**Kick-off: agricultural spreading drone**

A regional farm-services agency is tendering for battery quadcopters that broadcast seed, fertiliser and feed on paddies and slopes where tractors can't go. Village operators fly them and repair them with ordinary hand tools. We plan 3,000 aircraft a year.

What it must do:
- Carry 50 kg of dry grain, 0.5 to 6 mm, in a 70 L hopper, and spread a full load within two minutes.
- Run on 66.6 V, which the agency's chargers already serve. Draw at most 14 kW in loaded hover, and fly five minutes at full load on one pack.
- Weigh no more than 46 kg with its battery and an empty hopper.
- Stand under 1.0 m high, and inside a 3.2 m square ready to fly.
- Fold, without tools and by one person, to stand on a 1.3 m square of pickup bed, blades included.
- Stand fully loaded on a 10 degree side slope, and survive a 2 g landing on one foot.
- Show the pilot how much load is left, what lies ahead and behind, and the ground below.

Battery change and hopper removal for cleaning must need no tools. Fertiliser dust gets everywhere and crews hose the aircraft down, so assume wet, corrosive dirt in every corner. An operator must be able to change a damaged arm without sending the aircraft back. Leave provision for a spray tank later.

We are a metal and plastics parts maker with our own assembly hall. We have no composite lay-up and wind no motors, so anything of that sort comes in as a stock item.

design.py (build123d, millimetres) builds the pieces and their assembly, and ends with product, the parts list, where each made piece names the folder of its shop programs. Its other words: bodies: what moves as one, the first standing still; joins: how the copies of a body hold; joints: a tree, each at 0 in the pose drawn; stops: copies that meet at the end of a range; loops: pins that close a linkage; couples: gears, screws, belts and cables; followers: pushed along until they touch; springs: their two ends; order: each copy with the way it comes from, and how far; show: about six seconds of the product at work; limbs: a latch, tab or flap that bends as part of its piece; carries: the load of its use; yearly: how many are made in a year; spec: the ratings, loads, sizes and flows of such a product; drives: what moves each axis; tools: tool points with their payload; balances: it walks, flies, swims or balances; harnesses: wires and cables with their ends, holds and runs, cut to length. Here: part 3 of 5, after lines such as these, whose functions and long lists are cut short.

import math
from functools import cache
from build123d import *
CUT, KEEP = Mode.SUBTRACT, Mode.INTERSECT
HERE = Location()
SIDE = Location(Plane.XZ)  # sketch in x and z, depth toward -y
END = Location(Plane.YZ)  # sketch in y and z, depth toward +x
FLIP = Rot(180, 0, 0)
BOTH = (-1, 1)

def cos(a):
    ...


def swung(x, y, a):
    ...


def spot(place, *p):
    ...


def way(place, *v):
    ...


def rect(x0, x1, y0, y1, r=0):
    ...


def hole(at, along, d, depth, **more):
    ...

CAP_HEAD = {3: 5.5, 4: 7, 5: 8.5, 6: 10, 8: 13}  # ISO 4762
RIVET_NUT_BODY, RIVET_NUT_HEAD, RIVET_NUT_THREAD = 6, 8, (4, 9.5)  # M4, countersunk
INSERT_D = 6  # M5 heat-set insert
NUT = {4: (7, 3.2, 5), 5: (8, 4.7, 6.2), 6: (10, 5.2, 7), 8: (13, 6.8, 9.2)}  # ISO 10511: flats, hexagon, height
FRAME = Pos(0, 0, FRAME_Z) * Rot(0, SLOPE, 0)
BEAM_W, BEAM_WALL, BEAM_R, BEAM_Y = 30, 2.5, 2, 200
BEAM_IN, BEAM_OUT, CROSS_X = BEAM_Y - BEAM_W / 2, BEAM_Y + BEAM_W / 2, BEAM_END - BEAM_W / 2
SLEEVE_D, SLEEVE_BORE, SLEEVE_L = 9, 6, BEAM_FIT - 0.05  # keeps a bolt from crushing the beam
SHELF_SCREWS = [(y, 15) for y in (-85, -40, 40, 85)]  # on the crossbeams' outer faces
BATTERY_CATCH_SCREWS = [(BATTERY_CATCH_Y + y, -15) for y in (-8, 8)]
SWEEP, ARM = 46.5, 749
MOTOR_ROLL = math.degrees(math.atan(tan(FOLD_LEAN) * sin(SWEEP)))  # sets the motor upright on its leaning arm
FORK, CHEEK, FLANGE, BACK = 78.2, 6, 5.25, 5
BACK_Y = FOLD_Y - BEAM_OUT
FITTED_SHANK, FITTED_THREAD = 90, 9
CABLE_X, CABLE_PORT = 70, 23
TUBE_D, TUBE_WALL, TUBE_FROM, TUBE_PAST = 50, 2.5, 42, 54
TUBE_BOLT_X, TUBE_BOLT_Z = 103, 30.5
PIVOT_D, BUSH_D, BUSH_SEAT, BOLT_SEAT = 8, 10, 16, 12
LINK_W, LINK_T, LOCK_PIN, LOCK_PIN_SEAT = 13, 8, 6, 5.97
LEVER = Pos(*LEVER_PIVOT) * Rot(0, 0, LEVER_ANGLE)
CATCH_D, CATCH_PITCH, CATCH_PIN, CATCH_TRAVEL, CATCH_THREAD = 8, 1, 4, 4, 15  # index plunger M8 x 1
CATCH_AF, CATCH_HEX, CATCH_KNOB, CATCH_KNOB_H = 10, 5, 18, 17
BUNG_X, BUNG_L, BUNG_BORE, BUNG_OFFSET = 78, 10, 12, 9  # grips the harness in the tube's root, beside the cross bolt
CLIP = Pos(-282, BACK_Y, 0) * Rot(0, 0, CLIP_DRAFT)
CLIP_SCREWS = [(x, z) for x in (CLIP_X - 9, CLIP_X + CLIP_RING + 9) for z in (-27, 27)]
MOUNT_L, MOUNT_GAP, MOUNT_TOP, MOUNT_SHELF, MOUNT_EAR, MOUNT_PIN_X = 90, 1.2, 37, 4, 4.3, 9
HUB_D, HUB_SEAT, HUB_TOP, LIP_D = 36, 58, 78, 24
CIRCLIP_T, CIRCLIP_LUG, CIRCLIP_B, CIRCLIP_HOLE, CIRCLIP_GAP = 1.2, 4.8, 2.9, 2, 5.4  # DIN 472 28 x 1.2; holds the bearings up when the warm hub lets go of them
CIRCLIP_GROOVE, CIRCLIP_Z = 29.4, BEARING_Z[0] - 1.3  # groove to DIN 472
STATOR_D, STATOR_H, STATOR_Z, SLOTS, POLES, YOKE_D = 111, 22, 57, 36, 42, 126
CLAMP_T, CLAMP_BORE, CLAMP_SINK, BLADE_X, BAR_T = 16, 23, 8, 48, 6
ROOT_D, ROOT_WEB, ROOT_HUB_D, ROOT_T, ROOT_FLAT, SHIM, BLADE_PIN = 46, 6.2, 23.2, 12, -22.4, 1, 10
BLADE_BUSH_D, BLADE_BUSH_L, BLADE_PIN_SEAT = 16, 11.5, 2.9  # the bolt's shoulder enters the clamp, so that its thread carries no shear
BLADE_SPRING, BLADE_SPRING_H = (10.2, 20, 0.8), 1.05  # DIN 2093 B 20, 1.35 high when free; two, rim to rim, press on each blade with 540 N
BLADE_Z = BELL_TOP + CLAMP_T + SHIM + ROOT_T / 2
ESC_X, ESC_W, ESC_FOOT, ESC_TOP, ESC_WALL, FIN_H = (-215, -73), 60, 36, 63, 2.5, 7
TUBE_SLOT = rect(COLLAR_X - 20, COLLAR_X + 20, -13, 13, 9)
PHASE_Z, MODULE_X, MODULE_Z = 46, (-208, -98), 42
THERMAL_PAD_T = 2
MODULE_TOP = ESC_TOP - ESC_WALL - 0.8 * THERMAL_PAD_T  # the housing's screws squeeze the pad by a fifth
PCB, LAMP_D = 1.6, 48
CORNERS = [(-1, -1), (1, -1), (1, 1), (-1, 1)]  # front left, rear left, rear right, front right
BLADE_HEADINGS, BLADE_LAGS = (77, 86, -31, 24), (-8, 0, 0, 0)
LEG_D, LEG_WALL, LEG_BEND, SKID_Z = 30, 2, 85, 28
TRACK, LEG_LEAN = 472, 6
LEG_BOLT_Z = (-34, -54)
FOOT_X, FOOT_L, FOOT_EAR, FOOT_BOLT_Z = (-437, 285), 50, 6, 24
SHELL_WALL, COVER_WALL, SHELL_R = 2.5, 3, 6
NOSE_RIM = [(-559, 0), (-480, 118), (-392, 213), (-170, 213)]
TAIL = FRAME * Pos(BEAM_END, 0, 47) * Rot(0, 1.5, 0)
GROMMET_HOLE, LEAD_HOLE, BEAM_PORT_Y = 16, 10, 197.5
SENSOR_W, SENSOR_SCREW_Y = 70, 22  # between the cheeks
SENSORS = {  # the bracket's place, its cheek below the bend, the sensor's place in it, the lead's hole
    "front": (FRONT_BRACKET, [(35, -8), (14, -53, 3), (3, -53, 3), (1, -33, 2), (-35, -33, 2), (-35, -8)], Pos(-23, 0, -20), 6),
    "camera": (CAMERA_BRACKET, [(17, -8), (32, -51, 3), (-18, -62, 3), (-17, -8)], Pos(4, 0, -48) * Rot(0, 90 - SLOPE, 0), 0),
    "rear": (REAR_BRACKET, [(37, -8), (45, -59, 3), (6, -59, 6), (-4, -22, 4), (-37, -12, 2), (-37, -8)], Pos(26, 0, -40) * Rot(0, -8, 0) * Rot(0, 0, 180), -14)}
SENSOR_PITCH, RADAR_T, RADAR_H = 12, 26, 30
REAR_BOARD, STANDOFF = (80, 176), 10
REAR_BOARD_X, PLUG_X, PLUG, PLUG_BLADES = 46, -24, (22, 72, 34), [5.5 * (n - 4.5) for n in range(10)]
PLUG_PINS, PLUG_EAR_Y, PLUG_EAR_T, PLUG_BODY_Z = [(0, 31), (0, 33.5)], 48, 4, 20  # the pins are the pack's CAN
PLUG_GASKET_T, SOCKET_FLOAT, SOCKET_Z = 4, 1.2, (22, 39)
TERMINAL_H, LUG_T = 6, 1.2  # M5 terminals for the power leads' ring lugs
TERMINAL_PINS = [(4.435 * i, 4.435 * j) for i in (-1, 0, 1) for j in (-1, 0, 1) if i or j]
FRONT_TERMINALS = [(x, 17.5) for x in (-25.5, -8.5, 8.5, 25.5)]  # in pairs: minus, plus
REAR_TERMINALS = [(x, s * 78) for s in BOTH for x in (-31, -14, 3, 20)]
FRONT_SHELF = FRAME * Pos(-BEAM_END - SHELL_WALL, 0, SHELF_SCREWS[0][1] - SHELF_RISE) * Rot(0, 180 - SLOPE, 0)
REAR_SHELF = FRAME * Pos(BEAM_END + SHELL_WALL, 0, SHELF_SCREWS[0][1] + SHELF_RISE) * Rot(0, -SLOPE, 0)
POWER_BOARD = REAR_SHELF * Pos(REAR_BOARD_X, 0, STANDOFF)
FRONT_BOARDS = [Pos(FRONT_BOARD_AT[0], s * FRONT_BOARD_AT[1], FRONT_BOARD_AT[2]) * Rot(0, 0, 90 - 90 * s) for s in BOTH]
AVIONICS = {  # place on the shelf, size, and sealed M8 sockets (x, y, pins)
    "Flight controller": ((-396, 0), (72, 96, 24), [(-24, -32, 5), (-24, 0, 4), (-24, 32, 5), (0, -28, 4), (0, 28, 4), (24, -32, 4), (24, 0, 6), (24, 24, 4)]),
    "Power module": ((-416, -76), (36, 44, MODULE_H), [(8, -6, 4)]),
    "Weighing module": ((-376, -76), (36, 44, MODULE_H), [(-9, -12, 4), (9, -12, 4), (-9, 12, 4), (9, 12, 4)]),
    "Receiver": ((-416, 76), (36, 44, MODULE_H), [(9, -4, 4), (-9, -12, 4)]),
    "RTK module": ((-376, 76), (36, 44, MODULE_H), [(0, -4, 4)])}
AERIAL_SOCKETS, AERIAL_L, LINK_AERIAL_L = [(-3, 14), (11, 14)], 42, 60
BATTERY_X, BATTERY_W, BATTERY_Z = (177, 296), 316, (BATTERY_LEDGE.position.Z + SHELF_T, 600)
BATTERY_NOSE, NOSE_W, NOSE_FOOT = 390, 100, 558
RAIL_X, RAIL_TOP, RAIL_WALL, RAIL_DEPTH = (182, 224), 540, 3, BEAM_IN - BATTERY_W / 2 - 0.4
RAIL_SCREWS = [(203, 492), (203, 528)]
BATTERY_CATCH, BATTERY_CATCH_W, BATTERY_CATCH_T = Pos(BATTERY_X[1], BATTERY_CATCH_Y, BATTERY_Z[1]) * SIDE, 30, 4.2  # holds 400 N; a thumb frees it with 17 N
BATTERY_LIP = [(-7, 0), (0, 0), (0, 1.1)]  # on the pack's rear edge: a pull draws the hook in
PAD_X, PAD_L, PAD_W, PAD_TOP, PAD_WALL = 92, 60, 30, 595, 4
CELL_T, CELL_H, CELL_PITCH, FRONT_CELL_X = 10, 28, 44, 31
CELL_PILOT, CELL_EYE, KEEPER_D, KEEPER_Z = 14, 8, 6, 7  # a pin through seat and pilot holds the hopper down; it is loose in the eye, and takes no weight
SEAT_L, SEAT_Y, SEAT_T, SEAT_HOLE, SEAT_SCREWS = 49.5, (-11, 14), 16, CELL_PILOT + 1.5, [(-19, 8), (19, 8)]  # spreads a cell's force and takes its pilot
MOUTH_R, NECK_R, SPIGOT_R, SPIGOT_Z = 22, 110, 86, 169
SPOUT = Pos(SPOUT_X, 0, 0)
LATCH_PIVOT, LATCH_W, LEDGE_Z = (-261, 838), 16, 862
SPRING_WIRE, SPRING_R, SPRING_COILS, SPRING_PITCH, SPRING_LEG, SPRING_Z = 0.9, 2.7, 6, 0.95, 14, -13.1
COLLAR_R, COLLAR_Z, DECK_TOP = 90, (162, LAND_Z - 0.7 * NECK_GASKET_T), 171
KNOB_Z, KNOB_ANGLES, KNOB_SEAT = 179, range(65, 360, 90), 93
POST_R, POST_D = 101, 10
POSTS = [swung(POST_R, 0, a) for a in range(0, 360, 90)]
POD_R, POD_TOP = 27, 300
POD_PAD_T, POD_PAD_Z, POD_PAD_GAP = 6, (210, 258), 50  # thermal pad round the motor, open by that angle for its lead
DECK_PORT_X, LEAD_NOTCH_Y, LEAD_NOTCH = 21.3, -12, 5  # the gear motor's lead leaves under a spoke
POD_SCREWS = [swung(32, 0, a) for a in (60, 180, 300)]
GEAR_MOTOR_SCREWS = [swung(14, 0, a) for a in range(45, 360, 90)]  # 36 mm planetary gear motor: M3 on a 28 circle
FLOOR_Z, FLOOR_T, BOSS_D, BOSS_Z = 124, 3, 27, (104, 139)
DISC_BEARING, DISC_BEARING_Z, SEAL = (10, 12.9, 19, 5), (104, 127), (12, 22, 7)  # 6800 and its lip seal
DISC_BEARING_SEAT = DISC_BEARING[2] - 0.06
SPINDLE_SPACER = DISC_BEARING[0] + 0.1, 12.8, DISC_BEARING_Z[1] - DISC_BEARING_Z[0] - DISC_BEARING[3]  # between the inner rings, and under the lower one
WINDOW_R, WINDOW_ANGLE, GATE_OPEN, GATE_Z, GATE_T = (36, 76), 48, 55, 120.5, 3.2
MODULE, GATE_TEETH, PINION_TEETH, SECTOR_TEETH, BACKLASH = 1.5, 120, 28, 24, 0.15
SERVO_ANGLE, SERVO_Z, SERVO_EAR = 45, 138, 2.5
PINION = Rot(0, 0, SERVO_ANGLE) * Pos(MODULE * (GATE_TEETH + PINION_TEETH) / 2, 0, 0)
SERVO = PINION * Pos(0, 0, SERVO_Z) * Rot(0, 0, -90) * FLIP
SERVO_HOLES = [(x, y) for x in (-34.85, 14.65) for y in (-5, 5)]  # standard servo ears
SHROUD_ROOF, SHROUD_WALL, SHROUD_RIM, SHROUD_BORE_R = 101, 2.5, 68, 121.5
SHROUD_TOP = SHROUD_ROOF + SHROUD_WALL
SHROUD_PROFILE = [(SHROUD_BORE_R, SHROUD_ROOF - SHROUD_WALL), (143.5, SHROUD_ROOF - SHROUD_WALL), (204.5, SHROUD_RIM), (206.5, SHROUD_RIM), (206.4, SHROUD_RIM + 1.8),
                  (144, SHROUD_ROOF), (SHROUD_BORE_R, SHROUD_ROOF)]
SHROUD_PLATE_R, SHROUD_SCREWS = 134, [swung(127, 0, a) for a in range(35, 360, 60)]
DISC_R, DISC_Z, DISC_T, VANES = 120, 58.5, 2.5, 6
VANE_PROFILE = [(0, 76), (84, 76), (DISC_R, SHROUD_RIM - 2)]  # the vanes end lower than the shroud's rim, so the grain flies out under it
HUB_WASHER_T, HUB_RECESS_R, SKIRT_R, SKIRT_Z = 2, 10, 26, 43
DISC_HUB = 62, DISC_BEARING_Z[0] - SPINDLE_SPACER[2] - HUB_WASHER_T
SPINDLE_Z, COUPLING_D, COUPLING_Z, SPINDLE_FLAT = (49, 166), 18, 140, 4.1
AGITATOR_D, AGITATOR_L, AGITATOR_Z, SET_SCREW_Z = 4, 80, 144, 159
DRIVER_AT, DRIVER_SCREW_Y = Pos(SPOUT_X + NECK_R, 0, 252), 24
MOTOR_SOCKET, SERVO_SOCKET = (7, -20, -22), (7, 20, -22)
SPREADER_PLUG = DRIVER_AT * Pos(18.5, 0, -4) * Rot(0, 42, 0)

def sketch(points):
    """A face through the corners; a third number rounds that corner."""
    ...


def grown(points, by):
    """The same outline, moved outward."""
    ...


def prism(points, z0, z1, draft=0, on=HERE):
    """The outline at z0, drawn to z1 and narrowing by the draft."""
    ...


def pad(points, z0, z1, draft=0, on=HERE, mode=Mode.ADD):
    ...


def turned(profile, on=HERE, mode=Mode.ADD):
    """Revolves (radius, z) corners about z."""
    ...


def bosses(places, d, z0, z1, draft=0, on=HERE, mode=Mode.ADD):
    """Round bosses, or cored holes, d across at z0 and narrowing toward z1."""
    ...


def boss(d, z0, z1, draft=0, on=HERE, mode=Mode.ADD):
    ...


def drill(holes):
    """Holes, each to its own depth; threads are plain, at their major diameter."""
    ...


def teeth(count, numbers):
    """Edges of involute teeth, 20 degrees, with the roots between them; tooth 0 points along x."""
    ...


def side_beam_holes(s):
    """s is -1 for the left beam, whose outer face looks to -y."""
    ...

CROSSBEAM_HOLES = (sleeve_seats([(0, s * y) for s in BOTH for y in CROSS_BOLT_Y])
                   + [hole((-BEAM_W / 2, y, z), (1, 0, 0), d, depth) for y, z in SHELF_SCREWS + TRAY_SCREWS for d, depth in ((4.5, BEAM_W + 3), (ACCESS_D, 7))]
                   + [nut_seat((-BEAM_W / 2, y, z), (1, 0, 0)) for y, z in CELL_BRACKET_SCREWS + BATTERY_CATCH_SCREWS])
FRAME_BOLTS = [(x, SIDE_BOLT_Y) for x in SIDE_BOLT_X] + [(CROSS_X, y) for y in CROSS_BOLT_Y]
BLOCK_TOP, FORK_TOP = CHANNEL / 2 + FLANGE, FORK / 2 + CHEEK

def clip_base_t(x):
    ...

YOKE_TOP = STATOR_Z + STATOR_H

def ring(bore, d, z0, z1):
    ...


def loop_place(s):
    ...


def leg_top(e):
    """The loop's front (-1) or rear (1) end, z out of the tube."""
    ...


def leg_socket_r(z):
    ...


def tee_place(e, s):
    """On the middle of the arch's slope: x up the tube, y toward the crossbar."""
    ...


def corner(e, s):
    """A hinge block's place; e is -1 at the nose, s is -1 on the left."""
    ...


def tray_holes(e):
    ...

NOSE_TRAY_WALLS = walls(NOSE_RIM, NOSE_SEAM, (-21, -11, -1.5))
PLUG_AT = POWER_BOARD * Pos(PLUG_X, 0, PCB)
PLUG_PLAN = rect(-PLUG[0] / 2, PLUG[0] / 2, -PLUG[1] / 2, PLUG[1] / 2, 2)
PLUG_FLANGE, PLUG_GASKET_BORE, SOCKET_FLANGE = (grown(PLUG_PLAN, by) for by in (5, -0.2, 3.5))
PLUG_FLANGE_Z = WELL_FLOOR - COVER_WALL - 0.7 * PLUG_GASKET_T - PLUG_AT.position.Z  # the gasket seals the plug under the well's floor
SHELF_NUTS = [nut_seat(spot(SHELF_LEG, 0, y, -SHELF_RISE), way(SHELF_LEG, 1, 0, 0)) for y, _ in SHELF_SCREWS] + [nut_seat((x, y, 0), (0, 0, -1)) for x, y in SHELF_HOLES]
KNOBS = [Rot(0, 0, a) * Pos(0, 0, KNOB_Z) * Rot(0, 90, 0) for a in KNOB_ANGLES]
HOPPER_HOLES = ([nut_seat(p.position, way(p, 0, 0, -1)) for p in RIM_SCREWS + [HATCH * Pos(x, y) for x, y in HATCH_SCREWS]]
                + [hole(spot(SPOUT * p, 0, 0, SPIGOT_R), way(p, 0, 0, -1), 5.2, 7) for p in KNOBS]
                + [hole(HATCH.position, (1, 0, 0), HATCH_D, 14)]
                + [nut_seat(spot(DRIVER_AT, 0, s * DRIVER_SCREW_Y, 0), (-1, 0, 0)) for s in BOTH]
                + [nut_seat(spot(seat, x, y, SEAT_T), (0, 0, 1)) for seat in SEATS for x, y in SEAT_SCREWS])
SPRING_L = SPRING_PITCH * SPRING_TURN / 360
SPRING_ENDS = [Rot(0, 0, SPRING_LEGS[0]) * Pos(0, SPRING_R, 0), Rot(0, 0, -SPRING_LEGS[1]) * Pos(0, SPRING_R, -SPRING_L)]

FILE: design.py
def make_latch_spring():
    r = SPRING_WIRE / 2
    with BuildPart() as spring:
        turned(rect(SPRING_R - r, SPRING_R + r, -SPRING_L - 0.1, 0.1))
        for s, place in zip(BOTH, SPRING_ENDS):
            boss(SPRING_WIRE, s * r, s * SPRING_LEG, on=place * END)
    return spring.part


# Spreader

COLLAR_HOLES = [hole(spot(p, 0, 0, KNOB_SEAT), way(p, 0, 0, -1), INSERT_D, 10) for p in KNOBS]


def make_spreader_collar(moulded=False):
    """Takes the hopper's spigot, and carries the gear motor on three spokes."""
    z0, z1 = COLLAR_Z
    with BuildPart() as collar:
        turned([(82, z0), (97, z0), (96.9, z0 + 3), (COLLAR_R + 0.3, z0 + 3), (COLLAR_R, z1), (SPIGOT_R + 1.1, z1), (SPIGOT_R + 0.8, z0 + 3), (82.1, z0 + 3)])
        turned([(11.1, DECK_TOP - 3), (36, DECK_TOP - 3), (36.3, z0), (39, z0), (38.7, DECK_TOP), (11.05, DECK_TOP)])
        for a in (0, 120, 240):
            pad(rect(37, 84, -2, 2), z0, SPIGOT_Z - 1.5, 2, Rot(0, 0, a))
        for a in range(0, 360, 90):
            pad(rect(92, POST_R + 6, -7, 7, 4), z0, z0 + 3, 2, Rot(0, 0, a))
        for a in KNOB_ANGLES:
            pad(rect(COLLAR_R - 1.5, KNOB_SEAT + 0.1, -8, 8), z0 + 3, z1 - 2, 0.6, Rot(0, 0, a))
        bosses(POD_SCREWS, 7, DECK_TOP - 3, z0, 1)
        bosses(POD_SCREWS, 2.4, DECK_TOP, z0, mode=CUT)
        bosses(GEAR_MOTOR_SCREWS, 3.4, DECK_TOP, z0, mode=CUT)
        bosses([(DECK_PORT_X, 0)], LEAD_NOTCH + 1, DECK_TOP, z0, mode=CUT)
        bosses(POSTS, 4.6, z0, z0 + 3, -1, mode=CUT)
        if not moulded:
            drill(COLLAR_HOLES)
    return collar.part


def make_motor_pod():
    """Shut against dust, and the motor's heat sink: the grain cools it while the motor loses 45 W, and the air between flights."""
    with BuildPart() as pod:
        turned([(POD_R - 3, DECK_TOP), (38, DECK_TOP), (37.9, DECK_TOP + 2.5), (POD_R, DECK_TOP + 2.5), (POD_R - 2, POD_TOP - 18), (4, POD_TOP), (0, POD_TOP),
                (0, POD_TOP - 2.5), (3, POD_TOP - 2.5), (POD_R - 4.7, POD_TOP - 19.2)])
        bosses(POD_SCREWS, 3.2, DECK_TOP, DECK_TOP + 3, -1, mode=CUT)
    return pod.part


def windows(z0, z1, turn):
    """Three metering windows."""
    for a in (0, 120, 240):
        section = Rot(0, 0, a + turn) * SIDE * sketch(rect(*WINDOW_R, z0, z1))
        revolve(section, Axis.Z, WINDOW_ANGLE, mode=CUT)


def make_spreader_housing(moulded=False):
    stock, land = 0.25 if moulded else 0, DISC_BEARING_SEAT / 2 - 0.9
    top, hub, bore, seal = FLOOR_Z + FLOOR_T, BOSS_D / 2, DISC_BEARING_SEAT / 2 - stock, SEAL[1] / 2
    low, high = DISC_BEARING_Z[0] + DISC_BEARING[3], DISC_BEARING_Z[1]
    servo = Pos(0, 0, -SERVO_Z) * SERVO * FLIP
    with BuildPart() as housing:
        turned([(bore, BOSS_Z[0]), (hub - 0.3, BOSS_Z[0]), (hub, FLOOR_Z), (98, FLOOR_Z), (97.9, top), (86, top), (85.5, COLLAR_Z[0]), (82.8, COLLAR_Z[0]), (82.3, top),
                (hub + 0.5, top), (hub + 0.2, BOSS_Z[1]), (seal, BOSS_Z[1]), (seal, high + DISC_BEARING[3]), (bore, high + DISC_BEARING[3]), (bore, high),
                (land, high), (land - 0.1, FLOOR_Z), (land + 0.1, low), (bore, low)])
        pad(rect(-42, 22, -26, 13, 4), FLOOR_Z, top, 2, servo)
        for a in range(0, 360, 90):
            pad(rect(84, POST_R - 3, -1.5, 1.5), top, COLLAR_Z[0], 0.6, Rot(0, 0, a))
        for end in (COLLAR_Z[0], SHROUD_TOP):
            bosses(POSTS, POST_D, FLOOR_Z, end, 0.6)
        bosses(POSTS, 3.6, COLLAR_Z[0], top, 0.5, mode=CUT)
        bosses(POSTS, 3.6, SHROUD_TOP, FLOOR_Z, 0.5, mode=CUT)
        bosses(SERVO_HOLES, 7.6, top, SERVO_Z - SERVO_EAR, 1, servo)
        bosses(SERVO_HOLES, 2.8, FLOOR_Z, SERVO_Z, on=servo, mode=CUT)
        boss(16, FLOOR_Z, top, -2, servo, CUT)
        pad(rect(79, 89, LEAD_NOTCH_Y - LEAD_NOTCH / 2 - 0.5, LEAD_NOTCH_Y + LEAD_NOTCH / 2 + 0.5), COLLAR_Z[0], COLLAR_Z[0] - LEAD_NOTCH, 3, mode=CUT)
        windows(FLOOR_Z - 1, top + 1, GATE_OPEN)
    return housing.part


def make_gate():
    """Drawn shut; it opens anticlockwise."""
    edges, first, last = teeth(GATE_TEETH, [SERVO_ANGLE * GATE_TEETH / 360 + 3 - n for n in range(SECTOR_TEETH, -1, -1)])
    with BuildPart() as gate:
        extrude(Pos(0, 0, GATE_Z) * Face(Wire(edges + [Edge.make_three_point_arc(last, -first, first)])), GATE_T, dir=(0, 0, 1))
        boss(BOSS_D + 0.3, GATE_Z, FLOOR_Z, mode=CUT)
        windows(GATE_Z - 1, FLOOR_Z, 0)
    return gate.part


SPLINE_D, SPLINE_END, SPLINE_TEETH = 5.9, 15.4, 25  # standard servo spline


def spline(d):
    return [swung(d / 2 - 0.3 * (n % 2), 0, 180 * n / SPLINE_TEETH) for n in range(2 * SPLINE_TEETH)]


def make_gate_pinion():
    edges, first, last = teeth(PINION_TEETH, [n + 0.5 for n in range(PINION_TEETH)])
    with BuildPart() as pinion:
        extrude(Pos(0, 0, GATE_Z) * Face(Wire(edges + [Edge.make_line(last, first)])), GATE_T, dir=(0, 0, 1))
        boss(11, GATE_Z + GATE_T, SERVO_Z - 11.8, 1)
        pad(spline(SPLINE_D + 0.04), 0, SPLINE_END, on=PINION.inverse() * SERVO, mode=CUT)
        boss(3.2, GATE_Z, SERVO_Z, mode=CUT)
    return pinion.part


def make_shroud_plate():
    with BuildPart() as plate:
        turned([(80, SHROUD_ROOF), (SHROUD_PLATE_R, SHROUD_ROOF), (SHROUD_PLATE_R - 0.2, SHROUD_TOP), (83, SHROUD_TOP, 1), (82.7, 112), (80.4, 112)])
        for a in range(0, 360, 60):  # the gate rides on these
            pad(rect(80.3, 82.4, -5, 5), 111, GATE_Z - 0.1, 1, Rot(0, 0, a))
        bosses(POSTS, 4.6, SHROUD_ROOF, SHROUD_TOP, -1, mode=CUT)
        bosses(SHROUD_SCREWS, 3.2, SHROUD_ROOF, SHROUD_TOP, -1, mode=CUT)
    return plate.part


def make_shroud():
    """Comes off over the disc; without it, hopper and spreader lift out between the beams."""
    with BuildPart() as shroud:
        turned(SHROUD_PROFILE)
        bosses(SHROUD_SCREWS, 6.6, SHROUD_ROOF - SHROUD_WALL, SHROUD_ROOF - 8, 1)
        bosses(SHROUD_SCREWS, 2.3, SHROUD_ROOF, SHROUD_ROOF - 8, mode=CUT)
    return shroud.part


def make_spreading_disc():
    with BuildPart() as disc:
        turned([(0, DISC_HUB[0]), (HUB_RECESS_R - 1, DISC_HUB[0]), (HUB_RECESS_R, DISC_Z), (SKIRT_R - 2.8, DISC_Z), (SKIRT_R - 2.4, SKIRT_Z), (SKIRT_R - 0.4, SKIRT_Z), (SKIRT_R, DISC_Z),
                (DISC_R, DISC_Z), (DISC_R, DISC_Z + DISC_T), (13, DISC_Z + DISC_T), (11, DISC_HUB[0] + 3), (8.7, DISC_HUB[0] + 4), (8.3, DISC_HUB[1]), (0, DISC_HUB[1])])
        for n in range(VANES):
            pad(rect(24, DISC_R - 2, -1.4, 1.4), DISC_Z + DISC_T, VANE_PROFILE[0][1], 1, Rot(0, 0, 360 * n / VANES))
        turned([*VANE_PROFILE[1:], (DISC_R, VANE_PROFILE[0][1])], mode=CUT)
        with BuildSketch(Plane.XY.offset(DISC_HUB[0])):
            Circle(DISC_BEARING[0] / 2 + 0.05)
            Rectangle(2 * SPINDLE_FLAT + 0.1, 2 * DISC_BEARING[0], mode=KEEP)
        extrude(amount=DISC_HUB[1] - DISC_HUB[0], mode=CUT)
    return disc.part


SPINDLE_SHOULDER, FLAT_TOP = DISC_BEARING_Z[1] + DISC_BEARING[3], DISC_HUB[1] + 1  # the nut clamps disc, spacers and inner rings against the shoulder
SPINDLE_PROFILE = [(3.2, SPINDLE_Z[0]), (4, SPINDLE_Z[0] + 0.8), (4, DISC_HUB[0] + 3), (4.6, DISC_HUB[0] + 3), (DISC_BEARING[0] / 2, DISC_HUB[0] + 4),
                   (DISC_BEARING[0] / 2, SPINDLE_SHOULDER), (SEAL[0] / 2 - 0.2, SPINDLE_SHOULDER), (SEAL[0] / 2, SPINDLE_SHOULDER + 1), (SEAL[0] / 2, COUPLING_Z), (COUPLING_D / 2, COUPLING_Z)]
COUPLING_DEPTH = 16
SPINDLE_HOLES = [hole((0, -COUPLING_D / 2, AGITATOR_Z), (0, 1, 0), 3.8, COUPLING_D + 3, ream=AGITATOR_D - 0.03), hole((COUPLING_D / 2, 0, SET_SCREW_Z), (-1, 0, 0), 3.3, 9, tap=4, tap_depth=7)]


def make_spindle():
    with BuildPart() as spindle:
        turned([(0, SPINDLE_Z[0]), *SPINDLE_PROFILE, (COUPLING_D / 2, SPINDLE_Z[1]), (0, SPINDLE_Z[1])])
        boss(8.05, SPINDLE_Z[1], SPINDLE_Z[1] - COUPLING_DEPTH, mode=CUT)
        boss(3, SPINDLE_Z[0], SPINDLE_Z[0] + 2.5, 30, mode=CUT)  # centre hole
        for a in (0, 180):
            pad(rect(SPINDLE_FLAT, 9, -9, 9), DISC_HUB[0], FLAT_TOP, on=Rot(0, 0, a), mode=CUT)
        drill(SPINDLE_HOLES)
    return spindle.part


def make_spindle_spacer():
    bore, d, length = SPINDLE_SPACER
    return ring(bore, d, 0, length)


def make_agitator():
    with BuildPart() as rod:
        Cylinder(AGITATOR_D / 2, AGITATOR_L)
    return rod.part


# Standard parts

@cache
def make_standard(name):
    norm, size = name.split()
    d, length = (*map(float, size.lstrip("M").split("x")), 0)[:2]
    r = d / 2
    with BuildPart() as part:
        if norm == "ISO4762":
            head = CAP_HEAD[d] / 2
            turned([(0, -length), (r - 0.5, -length), (r, 0.5 - length), (r, 0), (head, 0), (head, 0.9 * d), (head - 0.1 * d, d), (0, d)])
            pad([swung(0.46 * d, 0, a) for a in range(0, 360, 60)], d, 0.45 * d, mode=CUT)
        elif norm == "ISO7380":
            turned([(0, -length), (r - 0.45, -length), (r, 0.45 - length), (r, 0), (0.95 * d, 0), (0.92 * d, 0.18 * d), (0.42 * d, 0.55 * d), (0, 0.55 * d)])
            pad([swung(0.36 * d, 0, a) for a in range(0, 360, 60)], d, 0.2 * d, mode=CUT)
        elif norm == "TAPPING":
            turned([(0, -length), (0.1 * d, -length), (r, 0.8 * d - length), (r, 0), (0.95 * d, 0), (0.95 * d, 0.48 * d), (0.62 * d, 0.83 * d), (0, 0.83 * d)])
            for a in (0, 90):
                pad(rect(-0.45 * d, 0.45 * d, -0.1 * d, 0.1 * d), d, 0.4 * d, on=Rot(0, 0, a), mode=CUT)
        elif norm == "ISO10511":
            flats, hexagon, height = NUT[d]
            pad([swung(flats / 2 / cos(30), 0, a) for a in range(0, 360, 60)], 0, hexagon)
            boss(0.94 * flats, hexagon, height, 18)
            boss(d, 0, height, mode=CUT)
        elif norm == "ISO4026":
            turned([(0, -length), (0.76 * r, -length), (r, 0.24 * r - length), (r, 0), (0, 0)])
            pad([swung(0.29 * d, 0, a) for a in range(0, 360, 60)], 0, -0.6 * d, mode=CUT)
        elif norm == "INSERT":
            turned(rect(r, INSERT_D / 2, -length, 0))
    return part.part


def make_rivet_nut():
    r, head, (neck, length) = RIVET_NUT_BODY / 2, RIVET_NUT_HEAD / 2, RIVET_NUT_THREAD
    with BuildPart() as nut:  # without the collar that setting raises behind the wall
        turned([(2.3, 0), (head, 0), (r, r - head), (r, -length), (2, -length), (2, -neck), (2.3, -neck)])
    return nut.part


def fitted_bolt(d, m):
    """A ground shank of diameter d through the whole fork, and a smaller thread for the nut."""
    head, r, end = CAP_HEAD[d] / 2, d / 2, -FITTED_SHANK - FITTED_THREAD
    with BuildPart() as bolt:
        turned([(0, end), (m / 2 - 0.5, end), (m / 2, end + 0.5), (m / 2, -FITTED_SHANK), (r - 0.3, -FITTED_SHANK), (r, 0.3 - FITTED_SHANK), (r, 0), (head, 0), (head, 0.7 * d, 0.6), (0, 0.7 * d)])
        pad([swung(0.29 * d, 0, a) for a in range(0, 360, 60)], d, 0.3 * d, mode=CUT)
    return bolt.part


def make_pivot_bolt():
    return fitted_bolt(PIVOT_D, 6)


def make_lever_bolt():
    return fitted_bolt(LOCK_PIN, 5)


def make_pin(d, length):
    r = d / 2
    with BuildPart() as pin:  # knurls are left plain
        turned([(0, 0), (r - 0.3, 0), (r, 1.2), (r, length - 0.6), (r - 0.3, length), (0, length)])
    return pin.part


def make_blade_spring():
    bore, d, t = BLADE_SPRING
    with BuildPart() as disc:
        turned([(d / 2, 0), (d / 2, t), (bore / 2, BLADE_SPRING_H), (bore / 2, BLADE_SPRING_H - t)])
    return disc.part


def make_bearing_circlip():
    r = CIRCLIP_GROOVE / 2
    eye_r, eye_x = r - CIRCLIP_LUG + CIRCLIP_HOLE, CIRCLIP_GAP / 2 + CIRCLIP_HOLE
    turn = math.degrees(math.asin(eye_x / eye_r))
    with BuildPart() as clip:
        with BuildSketch() as flat:
            Circle(r + CIRCLIP_B)
            with Locations((0, -0.2 * CIRCLIP_B)):
                Circle(r - 0.8 * CIRCLIP_B, mode=CUT)  # the ring thins toward its lugs
            with Locations(Rot(0, 0, turn) * Pos(-CIRCLIP_GAP / 4, -r)):
                Rectangle(2 * CIRCLIP_HOLE + CIRCLIP_GAP / 2, 2 * CIRCLIP_LUG)
            mirror(about=Plane.YZ)
            Circle(r, mode=KEEP)
            Rectangle(CIRCLIP_GAP, 2 * r, align=(Align.CENTER, Align.MAX), mode=CUT)
            fillet(flat.vertices(), 0.2 * CIRCLIP_B)
            with Locations(*[(s * eye_x, -eye_r * cos(turn)) for s in BOTH]):
                Circle(CIRCLIP_HOLE / 2, mode=CUT)
        extrude(amount=CIRCLIP_T)
    return clip.part

def make_blade_bush():
    with BuildPart() as bush:
        add(ring(BLADE_PIN + 0.04, BLADE_BUSH_D, -BLADE_BUSH_L / 2, BLADE_BUSH_L / 2))
        chamfer(bush.edges().filter_by(GeomType.CIRCLE), 0.4)
    return bush.part


def make_shaft_washer():
    return ring(6.4, 18, 0, 1.6)  # ISO 7093 M6


def make_disc_washer():
    return ring(8.4, 16, 0, 1.6)  # ISO 7089 M8


def make_hub_washer():
    return ring(10.5, 20, 0, HUB_WASHER_T)  # ISO 7089 M10


def make_blade_washer():
    return ring(BLADE_PIN + 0.2, 25, 0, SHIM)


def make_pivot_bush():
    with BuildPart() as bush:
        turned([(4.02, 1), (7.5, 1), (7.5, 0), (BUSH_D / 2, 0), (BUSH_D / 2, -6.5), (4.02, -6.5)])
    return bush.part


SHOULDER_SCREW_D = 10  # shoulder diameter, h8
SHOULDER_SCREW_L = 25  # shoulder length, +0.25 / 0
SHOULDER_SCREW_M = 8  # thread, major diameter
SHOULDER_SCREW_PITCH = 1.25  # thread pitch
SHOULDER_SCREW_B = 13  # thread length below the shoulder, neck included
SHOULDER_SCREW_NECK = 6.25  # neck diameter between thread and shoulder
SHOULDER_SCREW_NECKW = 2.8  # neck length, without thread
SHOULDER_SCREW_RELIEF = 2  # grinding relief under the head, where the shoulder doesn't guide
SHOULDER_SCREW_HEAD = 16  # head diameter
SHOULDER_SCREW_K = 7  # head height
SHOULDER_SCREW_HEX = 5  # hexagon socket, across flats
SHOULDER_SCREW_SOCKET = 4.2  # socket depth


def make_shoulder_screw_screw():
    down = (Align.CENTER, Align.CENTER, Align.MAX)
    with BuildPart() as screw:
        with Locations((0, 0, SHOULDER_SCREW_L + SHOULDER_SCREW_K)):
            Cylinder(SHOULDER_SCREW_HEAD / 2, SHOULDER_SCREW_K, align=down)
        chamfer(screw.edges().group_by(Axis.Z)[-1], 0.04 * SHOULDER_SCREW_HEAD)
        with BuildSketch(Plane.XY.offset(SHOULDER_SCREW_L + SHOULDER_SCREW_K)):
            RegularPolygon(SHOULDER_SCREW_HEX / 2, 6, major_radius=False)
        extrude(amount=-SHOULDER_SCREW_SOCKET, mode=Mode.SUBTRACT)
        with Locations((0, 0, SHOULDER_SCREW_L)):
            Cylinder(0.47 * SHOULDER_SCREW_D, SHOULDER_SCREW_RELIEF, align=down)
        with Locations((0, 0, SHOULDER_SCREW_L - SHOULDER_SCREW_RELIEF)):
            Cylinder(SHOULDER_SCREW_D / 2, SHOULDER_SCREW_L - SHOULDER_SCREW_RELIEF, align=down)  # the ground shoulder
        chamfer(screw.edges().group_by(Axis.Z)[0], 0.03 * SHOULDER_SCREW_D)
        Cylinder(SHOULDER_SCREW_NECK / 2, SHOULDER_SCREW_NECKW, align=down)
        with Locations((0, 0, -SHOULDER_SCREW_NECKW)):
            Cylinder(SHOULDER_SCREW_M / 2, SHOULDER_SCREW_B - SHOULDER_SCREW_NECKW, align=down)  # the thread, at its major diameter
        chamfer(screw.edges().group_by(Axis.Z)[0], 0.6 * SHOULDER_SCREW_PITCH)
    return screw.part


def make_lock_catch():
    with BuildPart() as body:
        Cylinder(CATCH_D / 2, CATCH_THREAD, align=(Align.CENTER, Align.CENTER, Align.MAX))
        chamfer(body.edges().group_by(Axis.Z)[0], 0.6 * CATCH_PITCH)
        with BuildSketch():
            RegularPolygon(CATCH_AF / 2, 6, major_radius=False)
        extrude(amount=CATCH_HEX)
        Cylinder(CATCH_PIN / 2 + 0.03, 4 * CATCH_THREAD, mode=Mode.SUBTRACT)
    return body.part


def make_catch_pin():
    low, r = CATCH_HEX + 0.3, CATCH_KNOB / 2  # the knob's underside
    with BuildPart() as plunger:
        with Locations((0, 0, -CATCH_THREAD - CATCH_TRAVEL)):
            Cylinder(CATCH_PIN / 2, CATCH_THREAD + CATCH_TRAVEL + low + 1, align=(Align.CENTER, Align.CENTER, Align.MIN))
        chamfer(plunger.edges().group_by(Axis.Z)[0], 0.08 * CATCH_PIN)
        with BuildSketch(Plane.XZ):
            with BuildLine():
                neck = Spline((0.62 * r, low), (0.94 * r, low + 0.55 * CATCH_KNOB_H), tangents=((-0.1, 1), (1, 0.9)))
                rim = ThreePointArc(neck @ 1, (r, low + 0.65 * CATCH_KNOB_H), (0.93 * r, low + 0.76 * CATCH_KNOB_H))
                crown = Spline(rim @ 1, (0, low + CATCH_KNOB_H), tangents=((-0.6, 0.5), (-1, 0)))
                Polyline(crown @ 1, (0, low), neck @ 0)
            make_face()
        revolve(axis=Axis.Z)
    return plunger.part


def make_cable_bung():
    with BuildPart() as bung:
        boss(TUBE_D - 2 * TUBE_WALL + 0.6, -BUNG_L / 2, BUNG_L / 2)
        chamfer(bung.edges().filter_by(GeomType.CIRCLE), 1)
        with Locations((BUNG_OFFSET, 0)):
            Hole(BUNG_BORE / 2)
    return bung.part


def make_thumb_screw():
    with BuildPart() as screw:
        turned([(0, -12), (2.5, -12), (2.5, 0), (5, 0), (5, 3), (11, 4), (11, 11, 2), (0, 11)])
        bosses([swung(13, 0, a) for a in range(0, 360, 72)], 9, 3, 12, mode=CUT)
    return screw.part


def make_standoff():
    with BuildPart() as standoff:
        pad([swung(4, 0, a) for a in range(0, 360, 60)], 0, STANDOFF)
        boss(4.3, 0, STANDOFF, mode=CUT)
    return standoff.part


def make_grommet(r=GROMMET_HOLE / 2, bore=6.1, wall=SHELL_WALL, lip=1.5):
    with BuildPart() as grommet:
        turned([(bore, 1.5), (r + 1.5, 1.5), (r + 1.5, 0), (r, 0), (r, -wall), (r + lip, -wall), (r + lip, -wall - 1.5), (bore, -wall - 1.5)])
    return grommet.part


def make_lead_grommet():
    return make_grommet(LEAD_HOLE / 2, 2.5, lip=0.8)


def make_port_grommet():
    return make_grommet(CABLE_PORT / 2, CABLE_PORT / 2 - 1.2, BACK)


def make_bearing_ring(size, inner):
    bore, middle, d, width = size
    return ring(bore, middle, 0, width) if inner else ring(middle + 0.1, d, 0, width)


def make_lip_seal():
    bore, d, width = SEAL
    with BuildPart() as seal:
        turned([(d / 2, 0), (d / 2, width), (bore / 2 + 0.5, width), (bore / 2, width - 3), (bore / 2 + 1.5, width - 3.5), (bore / 2 + 2, width - 1.5), (d / 2 - 1.5, width - 1.5), (d / 2 - 1.5, 0)])
    return seal.part


# Bought units

def make_arm_tube():
    with BuildPart() as tube:
        boss(TUBE_D, TUBE_FROM, ARM + TUBE_PAST, on=END)
        boss(TUBE_D - 2 * TUBE_WALL, TUBE_FROM, ARM + TUBE_PAST, on=END, mode=CUT)
        for s in BOTH:  # for either hand of arm
            bosses([(TUBE_BOLT_X, 0)], 5.2, -TUBE_D, TUBE_D, on=Rot(s * MOTOR_ROLL, 0, 0), mode=CUT)
        pad(TUBE_SLOT, 0, TUBE_D, on=Pos(ARM, 0, 0), mode=CUT)
        bosses([(ARM + s * MOUNT_PIN_X, 0) for s in BOTH], 4.1, -TUBE_D, TUBE_D, on=SIDE, mode=CUT)
        bosses([(ARM + MOUNT_L / 2 - 5, 0)], 3, 0, -TUBE_D, mode=CUT)  # drains through the mount's slit
    return tube.part


def make_stator():
    r = STATOR_D / 2
    tooth = [(41, -1.8), (r - 2, -1.8), (r - 0.1, -3.9), (r - 0.1, 3.9), (r - 2, 1.8), (41, 1.8)]
    with BuildPart() as stator:
        pad([swung(*p, 360 * n / SLOTS) for n in range(SLOTS) for p in tooth], STATOR_Z, YOKE_TOP)
        boss(72, STATOR_Z, HUB_SEAT, mode=CUT)
        boss(72, HUB_TOP - 4, YOKE_TOP, mode=CUT)
        boss(HUB_D + 0.04, STATOR_Z, YOKE_TOP, mode=CUT)
        bosses([swung(28.5, 0, a) for a in range(0, 360, 40)], 14, STATOR_Z, YOKE_TOP, mode=CUT)
    return stator.part


def make_winding():
    """A coil on each tooth, joined underneath by the phases' ring."""
    coil = prism(rect(-3.5, 3.5, STATOR_Z - 3, YOKE_TOP + 3), 42, 53, on=END) - prism(rect(-1.8, 1.8, STATOR_Z, YOKE_TOP), 41, 54, on=END)
    with BuildPart() as winding:
        turned(rect(44, 48, STATOR_Z - 5, STATOR_Z - 2))
        with PolarLocations(0, SLOTS):
            add(coil)
        pad(rect(-47, -42, -10, 10), PHASE_Z - 3, STATOR_Z - 4)
    return winding.part


def make_magnet_ring():
    face, back = STATOR_D / 2 + 0.6, YOKE_D / 2 - 3
    with BuildPart() as rotor:
        boss(YOKE_D - 0.06, STATOR_Z - 2, YOKE_TOP)
        pad([swung(*p, 360 * n / POLES) for n in range(POLES) for p in ((back, -3.5), (face, -3.5), (face, 3.5), (back, 3.5))], STATOR_Z - 2, YOKE_TOP, mode=CUT)
    return rotor.part


def make_motor_controller():
    with BuildPart() as module:
        pad(rect(*MODULE_X, -23, 23, 3), MODULE_Z + 8, MODULE_TOP)
        for x in (MODULE_X[0] + 30, MODULE_X[1] - 8):
            pad(rect(x, x + 8, -20, 20), ESC_FOOT, MODULE_Z + 8)
        bosses([(y, MODULE_Z + 3) for y in (-14, 0, 14)], 12.5, MODULE_X[0] + 2, MODULE_X[0] + 28, on=END)
    return module.part


def make_thermal_pad():
    with BuildPart() as sheet:
        pad(rect(-50, 50, -22, 22, 2), 0, THERMAL_PAD_T)
    return sheet.part


def make_battery():
    (x0, x1), (z0, z1) = BATTERY_X, BATTERY_Z
    with BuildPart() as pack:
        pad([(x0, z0, 4), (x1, z0, 4), (x1, z1), (x0 + 6, z1, 6), (x0, z1 - 22)], -BATTERY_W / 2, BATTERY_W / 2, on=SIDE)
        pad([(x1, NOSE_FOOT), (BATTERY_NOSE, NOSE_FOOT), (BATTERY_NOSE, z1 - 8, 3), (x1 + 50, z1), (x1, z1)], 2 - NOSE_W / 2, NOSE_W / 2 - 2, on=SIDE)
        front, rear = RAIL_X[0] + 3.8, RAIL_X[1] - 3.8
        pad([(front + 2, z0), (rear - 2, z0), (rear, z0 + 6), (rear, RAIL_TOP), (front, RAIL_TOP), (front, z0 + 6)], -167, 167, on=SIDE)  # tongues
        pad(BATTERY_LIP, -20, 20, on=BATTERY_CATCH)
        pad(grown(PLUG_PLAN, SOCKET_FLOAT), 0, SOCKET_Z[1], on=PLUG_AT, mode=CUT)
        pad(grown(SOCKET_FLANGE, SOCKET_FLOAT), SOCKET_Z[1] - 2, SOCKET_Z[1], on=PLUG_AT, mode=CUT)
        middle = (x0 + x1) / 2
        pad(rect(middle - 35, middle + 35, -55, 55, 8), z1, z1 - 14, mode=CUT)
        pad([(-70, z1), (-62, z1 + 17, 6), (62, z1 + 17, 6), (70, z1), (56, z1), (54, z1 + 9, 3), (-54, z1 + 9, 3), (-56, z1)], middle - 11, middle + 11, on=END)  # handle
        for y in (-135, -115, -95, 95, 115, 135):
            pad(rect(x0 + 22, x1 - 16, y - 4, y + 4, 3), z1, z1 - 2, mode=CUT)
        turned([(0, z1), (4, z1), (4, z1 + 18), (7, z1 + 18), (7, z1 + 25, 2), (0, z1 + 25)], Pos(x1 + 1, 0, 0))  # switch
    return pack.part


def make_battery_socket():
    """The pack's contact block. It floats in its pocket and never bottoms, so the rails and the ledge take all of the pack's loads."""
    with BuildPart() as block:
        pad(PLUG_PLAN, *SOCKET_Z)
        pad(SOCKET_FLANGE, SOCKET_Z[1] - 2, SOCKET_Z[1])
        for y in PLUG_BLADES:
            pad(plug_blade(y, 0.02), SOCKET_Z[0], PLUG[2] + 2, mode=CUT)
            pad(plug_blade(y, 1.3), SOCKET_Z[0], SOCKET_Z[0] + 2.5, 30, mode=CUT)
        bosses(PLUG_PINS, 1.04, SOCKET_Z[0], PLUG[2], mode=CUT)
    return block.part


def plug_blade(y, more=0):
    return grown(rect(-7, 7, y - 0.75, y + 0.75), more)


def make_battery_plug():
    """Its ears are screwed through the board to the shelf, so that the solder carries current only."""
    with BuildPart() as plug:
        pad(rect(-6, 6, -PLUG_EAR_Y - 6, PLUG_EAR_Y + 6, 5), 0, PLUG_EAR_T)
        pad(PLUG_FLANGE, 0, PLUG_FLANGE_Z)
        pad(PLUG_PLAN, 0, PLUG_BODY_Z)
        for y in PLUG_BLADES:
            pad(plug_blade(y), PLUG_BODY_Z, PLUG[2] - 1.5)
            pad(plug_blade(y), PLUG[2] - 1.5, PLUG[2], 18)
            pad(rect(-6.3, 6.3, y - 0.75, y + 0.75), 0, -PCB - 1.5)  # solder tail
        bosses(PLUG_PINS, 1, -PCB - 1.5, PLUG[2] - 4)
        bosses([(0, s * PLUG_EAR_Y) for s in BOTH], 5.3, 0, PLUG_EAR_T, mode=CUT)
    return plug.part


def make_plug_gasket():
    with BuildPart() as gasket:
        pad(PLUG_FLANGE, 0, PLUG_GASKET_T)
        pad(PLUG_GASKET_BORE, 0, PLUG_GASKET_T, mode=CUT)
    return gasket.part


def make_power_terminal():
    with BuildPart() as terminal:
        pad(rect(-5.1, 5.1, -5.1, 5.1), 0, TERMINAL_H)
        bosses(TERMINAL_PINS, 1.2, 0, -PCB - 0.9)
        Hole(5 / 2)
    return terminal.part


def make_avionics(name):
    _, (length, width, height), sockets = AVIONICS[name]
    with BuildPart() as unit:
        pad(rect(-length / 2, length / 2, -width / 2, width / 2, 4), 0, height)
        chamfer(unit.faces().sort_by(Axis.Z)[-1].edges(), 1)
        bosses([(x, y) for x, y, _ in sockets], 5.5, height, height - 7.2, mode=CUT)  # M8
        if name in ("Receiver", "RTK module"):
            bosses(AERIAL_SOCKETS, 4.6, height, height - 4.2, mode=CUT)  # SMA
    return unit.part


def make_link_aerial():
    with BuildPart() as strip:
        pad(rect(-8, 8, -LINK_AERIAL_L, 0, 2), 0, 4)
    return strip.part


def make_hose_clip():
    with BuildPart() as clip:
        pad([(-10, 0), (10, 0), (10, -16, 4), (-2, -16), (-2, -13), (7, -13, 2), (7, -4, 2), (-7, -4), (-7, -9), (-10, -9)], -6, 6, on=SIDE)
    return clip.part


def make_aerial():
    with BuildPart() as aerial:
        turned([(0, 0), (13, 0, 2), (14, -AERIAL_L), (0, -AERIAL_L)])
        boss(4.6, -AERIAL_L, 4.2 - AERIAL_L, mode=CUT)  # SMA
    return aerial.part


SENSOR_THREADS = [{"male": False, "d": 3, "pitch": 0.5, "from": [0, s * SENSOR_W / 2, e * SENSOR_PITCH / 2], "to": [0, s * (SENSOR_W / 2 - 8), e * SENSOR_PITCH / 2]} for s in BOTH for e in BOTH]


def sensor_threads():
    for s in BOTH:
        bosses([(0, e * SENSOR_PITCH / 2) for e in BOTH], 3, s * SENSOR_W / 2, s * (SENSOR_W / 2 - 8), on=SIDE, mode=CUT)


def make_radar():
    with BuildPart() as radar:
        pad(rect(-SENSOR_W / 2, SENSOR_W / 2, -RADAR_H / 2, RADAR_H / 2, 3), 5 - RADAR_T / 2, RADAR_T / 2, on=END)
        pad(rect(3 - SENSOR_W / 2, SENSOR_W / 2 - 3, 1 - RADAR_H / 2, RADAR_H / 2 - 1, 5), 5 - RADAR_T / 2, -RADAR_T / 2 - 2, 10, END)
        sensor_threads()
    return radar.part


def make_camera():
    """x points down: a cross bar, a stem, and the camera between two lamps."""
    with BuildPart() as camera:
        pad(rect(-5, 5, -12, 12, 3), -SENSOR_W / 2, SENSOR_W / 2, on=SIDE)
        boss(12, 5, 18, on=END)
        pad(rect(17, 54, -42, 42, 12), -10, 9)
        bosses([(36, 0)], 20, -10, -16, 10)
        bosses([(36, -27), (36, 27)], 22, -10, -13, 40)
        sensor_threads()
    return camera.part


def make_load_cell():
    with BuildPart() as cell:
        pad(rect(1 - PAD_L / 2, PAD_L / 2 - 1, -12, 12, 2), 0, CELL_T)
        r, top = CELL_PILOT / 2, CELL_H + SEAT_T - 0.5
        turned([(0, CELL_T), (7, CELL_T), (7, CELL_H - 7), (11, CELL_H - 4), (11, CELL_H), (r, CELL_H), (r, top - 4), (r - 3, top), (0, top)])
        bosses([(0, CELL_H + KEEPER_Z - 0.5)], CELL_EYE, -CELL_PILOT, CELL_PILOT, on=END, mode=CUT)
        bosses([(s * CELL_PITCH / 2, 0) for s in BOTH], 4.5, 0, CELL_T, mode=CUT)
    return cell.part


def make_hopper_pin():
    r, grip = KEEPER_D / 2, 50
    with BuildPart() as pin:
        turned([(0, -grip - 7), (r - 1, -grip - 7), (r, -grip - 5), (r, 0), (5, 0), (5, 2), (3.5, 4), (3.5, 9), (6, 12), (6, 15, 1), (0, 15)])
        with Locations((r - 0.7, 0, -grip - 0.7)):  # sprung ball
            Sphere(1.25)
    return pin.part


COUPLING_TAB = 2


def make_hose_coupling():
    """For the spray tank's line; its tab lies under the nuts of the rear left leg."""
    y = leg_socket_r(LEG_BOLT_Z[0] + 6)
    with BuildPart() as coupling:
        pad(rect(-8, 30, LEG_BOLT_Z[1] - 8, LEG_BOLT_Z[0] + 6, 3), -y, -y - COUPLING_TAB, on=SIDE)
        pad(rect(23, 58, -12, y + COUPLING_TAB, 3), -40, -80)
        bosses([(44, -92)], 26, -16, 10, on=SIDE)
        bosses([(0, -92)], 20, 26, 65, on=END)
        bosses([(44, -92)], 12, -20, 20, on=SIDE, mode=CUT)
        bosses([(0, z) for z in LEG_BOLT_Z], 5.5, -30, 0, on=SIDE, mode=CUT)
    return coupling.part


GEAR_MOTOR_D, GEARBOX_L, GEAR_MOTOR_L, GEAR_SHAFT_D = 36, 34, 94, 8


def make_gearbox():
    with BuildPart() as box:
        boss(GEAR_MOTOR_D, 0, -GEARBOX_L)
        chamfer(box.edges().filter_by(GeomType.CIRCLE), 0.4)
        boss(22, 0, 2.5)
        bosses(GEAR_MOTOR_SCREWS, 3, 0, -7, mode=CUT)
        boss(GEAR_SHAFT_D + 0.2, 3, -7, mode=CUT)
    return box.part


def make_gear_motor():
    with BuildPart() as motor:
        turned([(0, -GEARBOX_L), (GEAR_MOTOR_D / 2, -GEARBOX_L), (GEAR_MOTOR_D / 2, -GEAR_MOTOR_L, 1.5), (0, -GEAR_MOTOR_L)])
    return motor.part


def make_pod_pad():
    r = GEAR_MOTOR_D / 2
    with BuildPart() as wrap:
        revolve(Rot(0, 0, POD_PAD_GAP / 2) * SIDE * sketch(rect(r, r + POD_PAD_T, *POD_PAD_Z)), Axis.Z, 360 - POD_PAD_GAP)
    return wrap.part


def make_gear_motor_shaft():
    with BuildPart() as shaft:
        boss(GEAR_SHAFT_D, -7, 20)
        chamfer(shaft.edges().group_by(Axis.Z)[-1], 0.4)
        pad(rect(GEAR_SHAFT_D / 2 - 1, 9, -9, 9), 5, 20, mode=CUT)  # flat for the set screw
    return shaft.part


def make_servo():
    with BuildPart() as case:
        pad(rect(-30.3, 10.1, -10, 10, 1.5), -26.7, 10)
        pad(rect(-37.35, 17.15, -9.5, 9.5, 1.5), 0, SERVO_EAR)
        boss(13, 10, 11.4)
        boss(SPLINE_D + 0.1, 4, 12, mode=CUT)
        bosses(SERVO_HOLES, 4.4, 0, SERVO_EAR, mode=CUT)
    return case.part


def make_servo_output():
    with BuildPart() as output:
        pad(spline(SPLINE_D), 4.1, SPLINE_END)
        boss(3, SPLINE_END, SPLINE_END - 6, mode=CUT)
    return output.part


DRIVER_T = 11


def make_spreader_controller():
    with BuildPart() as unit:
        pad(rect(-31, 31, -22, 24, 5), 0, DRIVER_T, on=END)
        boss(16, 0, -16, on=DRIVER_AT.inverse() * SPREADER_PLUG)
        bosses([(s * DRIVER_SCREW_Y, 0) for s in BOTH], 4.5, 0, DRIVER_T, on=END, mode=CUT)
        boss(12, 0, -8, on=DRIVER_AT.inverse() * SPREADER_PLUG, mode=CUT)  # M12 socket
        for socket in (MOTOR_SOCKET, SERVO_SOCKET):  # M8
            boss(5.5, 0, 7.2, on=Pos(socket), mode=CUT)
    return unit.part


SPREADER_PLUG_L = 40


def make_spreader_plug():
    with BuildPart() as plug:
        turned([(0, -7), (6, -7), (6, 0), (9.5, 0), (9.5, 10), (8.5, 11), (10, 13), (10, 26), (5, 31), (4, SPREADER_PLUG_L), (0, SPREADER_PLUG_L)])
    return plug.part


# Where each copy stands

def on_side(s, place):
    """A place on the left, or its mirror image on the right."""
    p, x, z = place.position, way(place, 1, 0, 0), way(place, 0, 0, 1)
    return Location(Plane((p.X, -s * p.Y, p.Z), x_dir=(x.X, -s * x.Y, x.Z), z_dir=(z.X, -s * z.Y, z.Z)))


def upright(place):
    return place if way(place, 0, 0, 1).Z > 0 else place * FLIP


def motor_place(arm):
    out = way(arm, 1, 0, 0)
    return Location(Plane(spot(arm, ARM, 0, 0), x_dir=out, z_dir=Vector(0, 0, 1) - out * out.Z))


def each(places, *within):
    return [place * p for place in places for p in within]


def points(places, z, turn=HERE):
    return [Pos(x, y, z) * turn for x, y in places]


ARMS = [on_side(s, corner(e, -1)) * (HERE if s < 0 else FLIP) * Rot(0, 0, -SWEEP) for e, s in CORNERS]
PIVOTS = [upright(arm) for arm in ARMS]
LEVER_PIVOTS = [upright(arm * LEVER) for arm in ARMS]
MOTORS = [motor_place(arm) for arm in ARMS]
ROTORS = [m * Rot(0, 0, heading - math.degrees(math.atan2(way(m, 1, 0, 0).Y, way(m, 1, 0, 0).X))) for m, heading in zip(MOTORS, BLADE_HEADINGS)]
BLADE_ROOTS = [Rot(0, 0, a) * Pos(BLADE_X, 0, BLADE_Z) for a in (0, 180)]
BLADE_PAIRS = [[rotor * BLADE_ROOTS[0] * Rot(0, 0, lag), rotor * BLADE_ROOTS[1]] for rotor, lag in zip(ROTORS, BLADE_LAGS)]
LEGS = [loop_place(s) * leg_top(e) for e, s in CORNERS]
LEG_BOLTS = [(on_side(s, loop_place(-1) * leg_top(e) * Pos(0, 0, z) * SIDE), leg_socket_r(z + 4), (e, s) == (1, -1)) for e, s in CORNERS for z in LEG_BOLT_Z]
TEES = [tee_place(e, s) for e in BOTH for s in BOTH]
FEET = [Pos(x, s * TRACK / 2, SKID_Z) for s in BOTH for x in FOOT_X]
SIDE_BEAMS = [FRAME * Pos(0, s * BEAM_Y, 0) for s in BOTH]
CROSSBEAMS = [FRAME * Rot(0, 0, 90 - 90 * e) * Pos(CROSS_X, 0, 0) for e in BOTH]
BEAMS = ["Left beam-1", "Right beam-1", "Crossbeam-1", "Crossbeam-2"]
NUT_HOSTS = [*zip(BEAMS, SIDE_BEAMS + CROSSBEAMS, [*map(side_beam_holes, BOTH), CROSSBEAM_HOLES[:-len(BATTERY_CATCH_SCREWS)], CROSSBEAM_HOLES]),
             ("Nose tray-1", HERE, tray_holes(-1)), ("Tail tray-1", TAIL, tray_holes(1)),
             ("Shelf-1", FRONT_SHELF, SHELF_NUTS[:len(SHELF_SCREWS)]), ("Shelf-2", REAR_SHELF, SHELF_NUTS), ("Hopper-1", HERE, HOPPER_HOLES)]
RIVET_NUTS = [(host, place * Location(Plane(h["at"], z_dir=h["along"])) * FLIP) for host, place, holes in NUT_HOSTS for h in holes if "countersink" in h]
LATCH = SIDE * Pos(*LATCH_PIVOT)
BOW = Location(Plane(NOSE_TRAY_WALLS[0][0], x_dir=Vector(NOSE_RIM[1]) - Vector(NOSE_RIM[0]), z_dir=-NOSE_TRAY_WALLS[0][1]))
CLIPS = [corner(e, -1) * CLIP for e in BOTH]
RAILS = [Pos(sum(RAIL_X) / 2, s * BEAM_IN, BATTERY_Z[0]) * Rot(0, 0, 90 - 90 * s) * SIDE for s in BOTH]
GEAR_MOTOR_AT = SPOUT * Pos(0, 0, DECK_TOP) * FLIP
TERMINALS = each([POWER_BOARD], *points(REAR_TERMINALS, PCB)) + each(FRONT_BOARDS, *points(FRONT_TERMINALS, PCB))
BRACKETS = [place for place, *_ in SENSORS.values()]

AT = {
    "Left beam": SIDE_BEAMS[:1],
    "Right beam": SIDE_BEAMS[1:],
    "Crossbeam": CROSSBEAMS,
    "Rivet nut": [place for _, place in RIVET_NUTS],
    "Frame sleeve": [FRAME * Pos(e * x, s * y, -SLEEVE_L / 2) for e, s in CORNERS for x, y in FRAME_BOLTS],
    "Hinge block A": [corner(*c) for c in CORNERS[:2]],
    "Hinge block B": [corner(*c) for c in CORNERS[2:]],
    "Port grommet": [on_side(s, corner(e, -1) * SIDE * Pos(CABLE_X, 0, BACK - BACK_Y)) for e, s in CORNERS],
    "Frame bolt": [FRAME * Pos(e * x, s * y, BLOCK_TOP) for e, s in CORNERS for x, y in FRAME_BOLTS],
    "Frame nut": [FRAME * Pos(e * x, s * y, -BLOCK_TOP) * FLIP for e, s in CORNERS for x, y in FRAME_BOLTS[3:]],
    "Left stowage clip": CLIPS,
    "Right stowage clip": [on_side(1, p) for p in CLIPS],
    "Clip screw": [on_side(s, FRAME * Pos(e * x, -BEAM_OUT - clip_base_t(x - 2), e * z) * SIDE) for s in BOTH for e in BOTH for x, z in CLIP_SCREWS],
    "Battery rail": RAILS,
    "Rail screw": each(RAILS, *[Pos(0, z - BATTERY_Z[0], RAIL_WALL) for _, z in RAIL_SCREWS]),
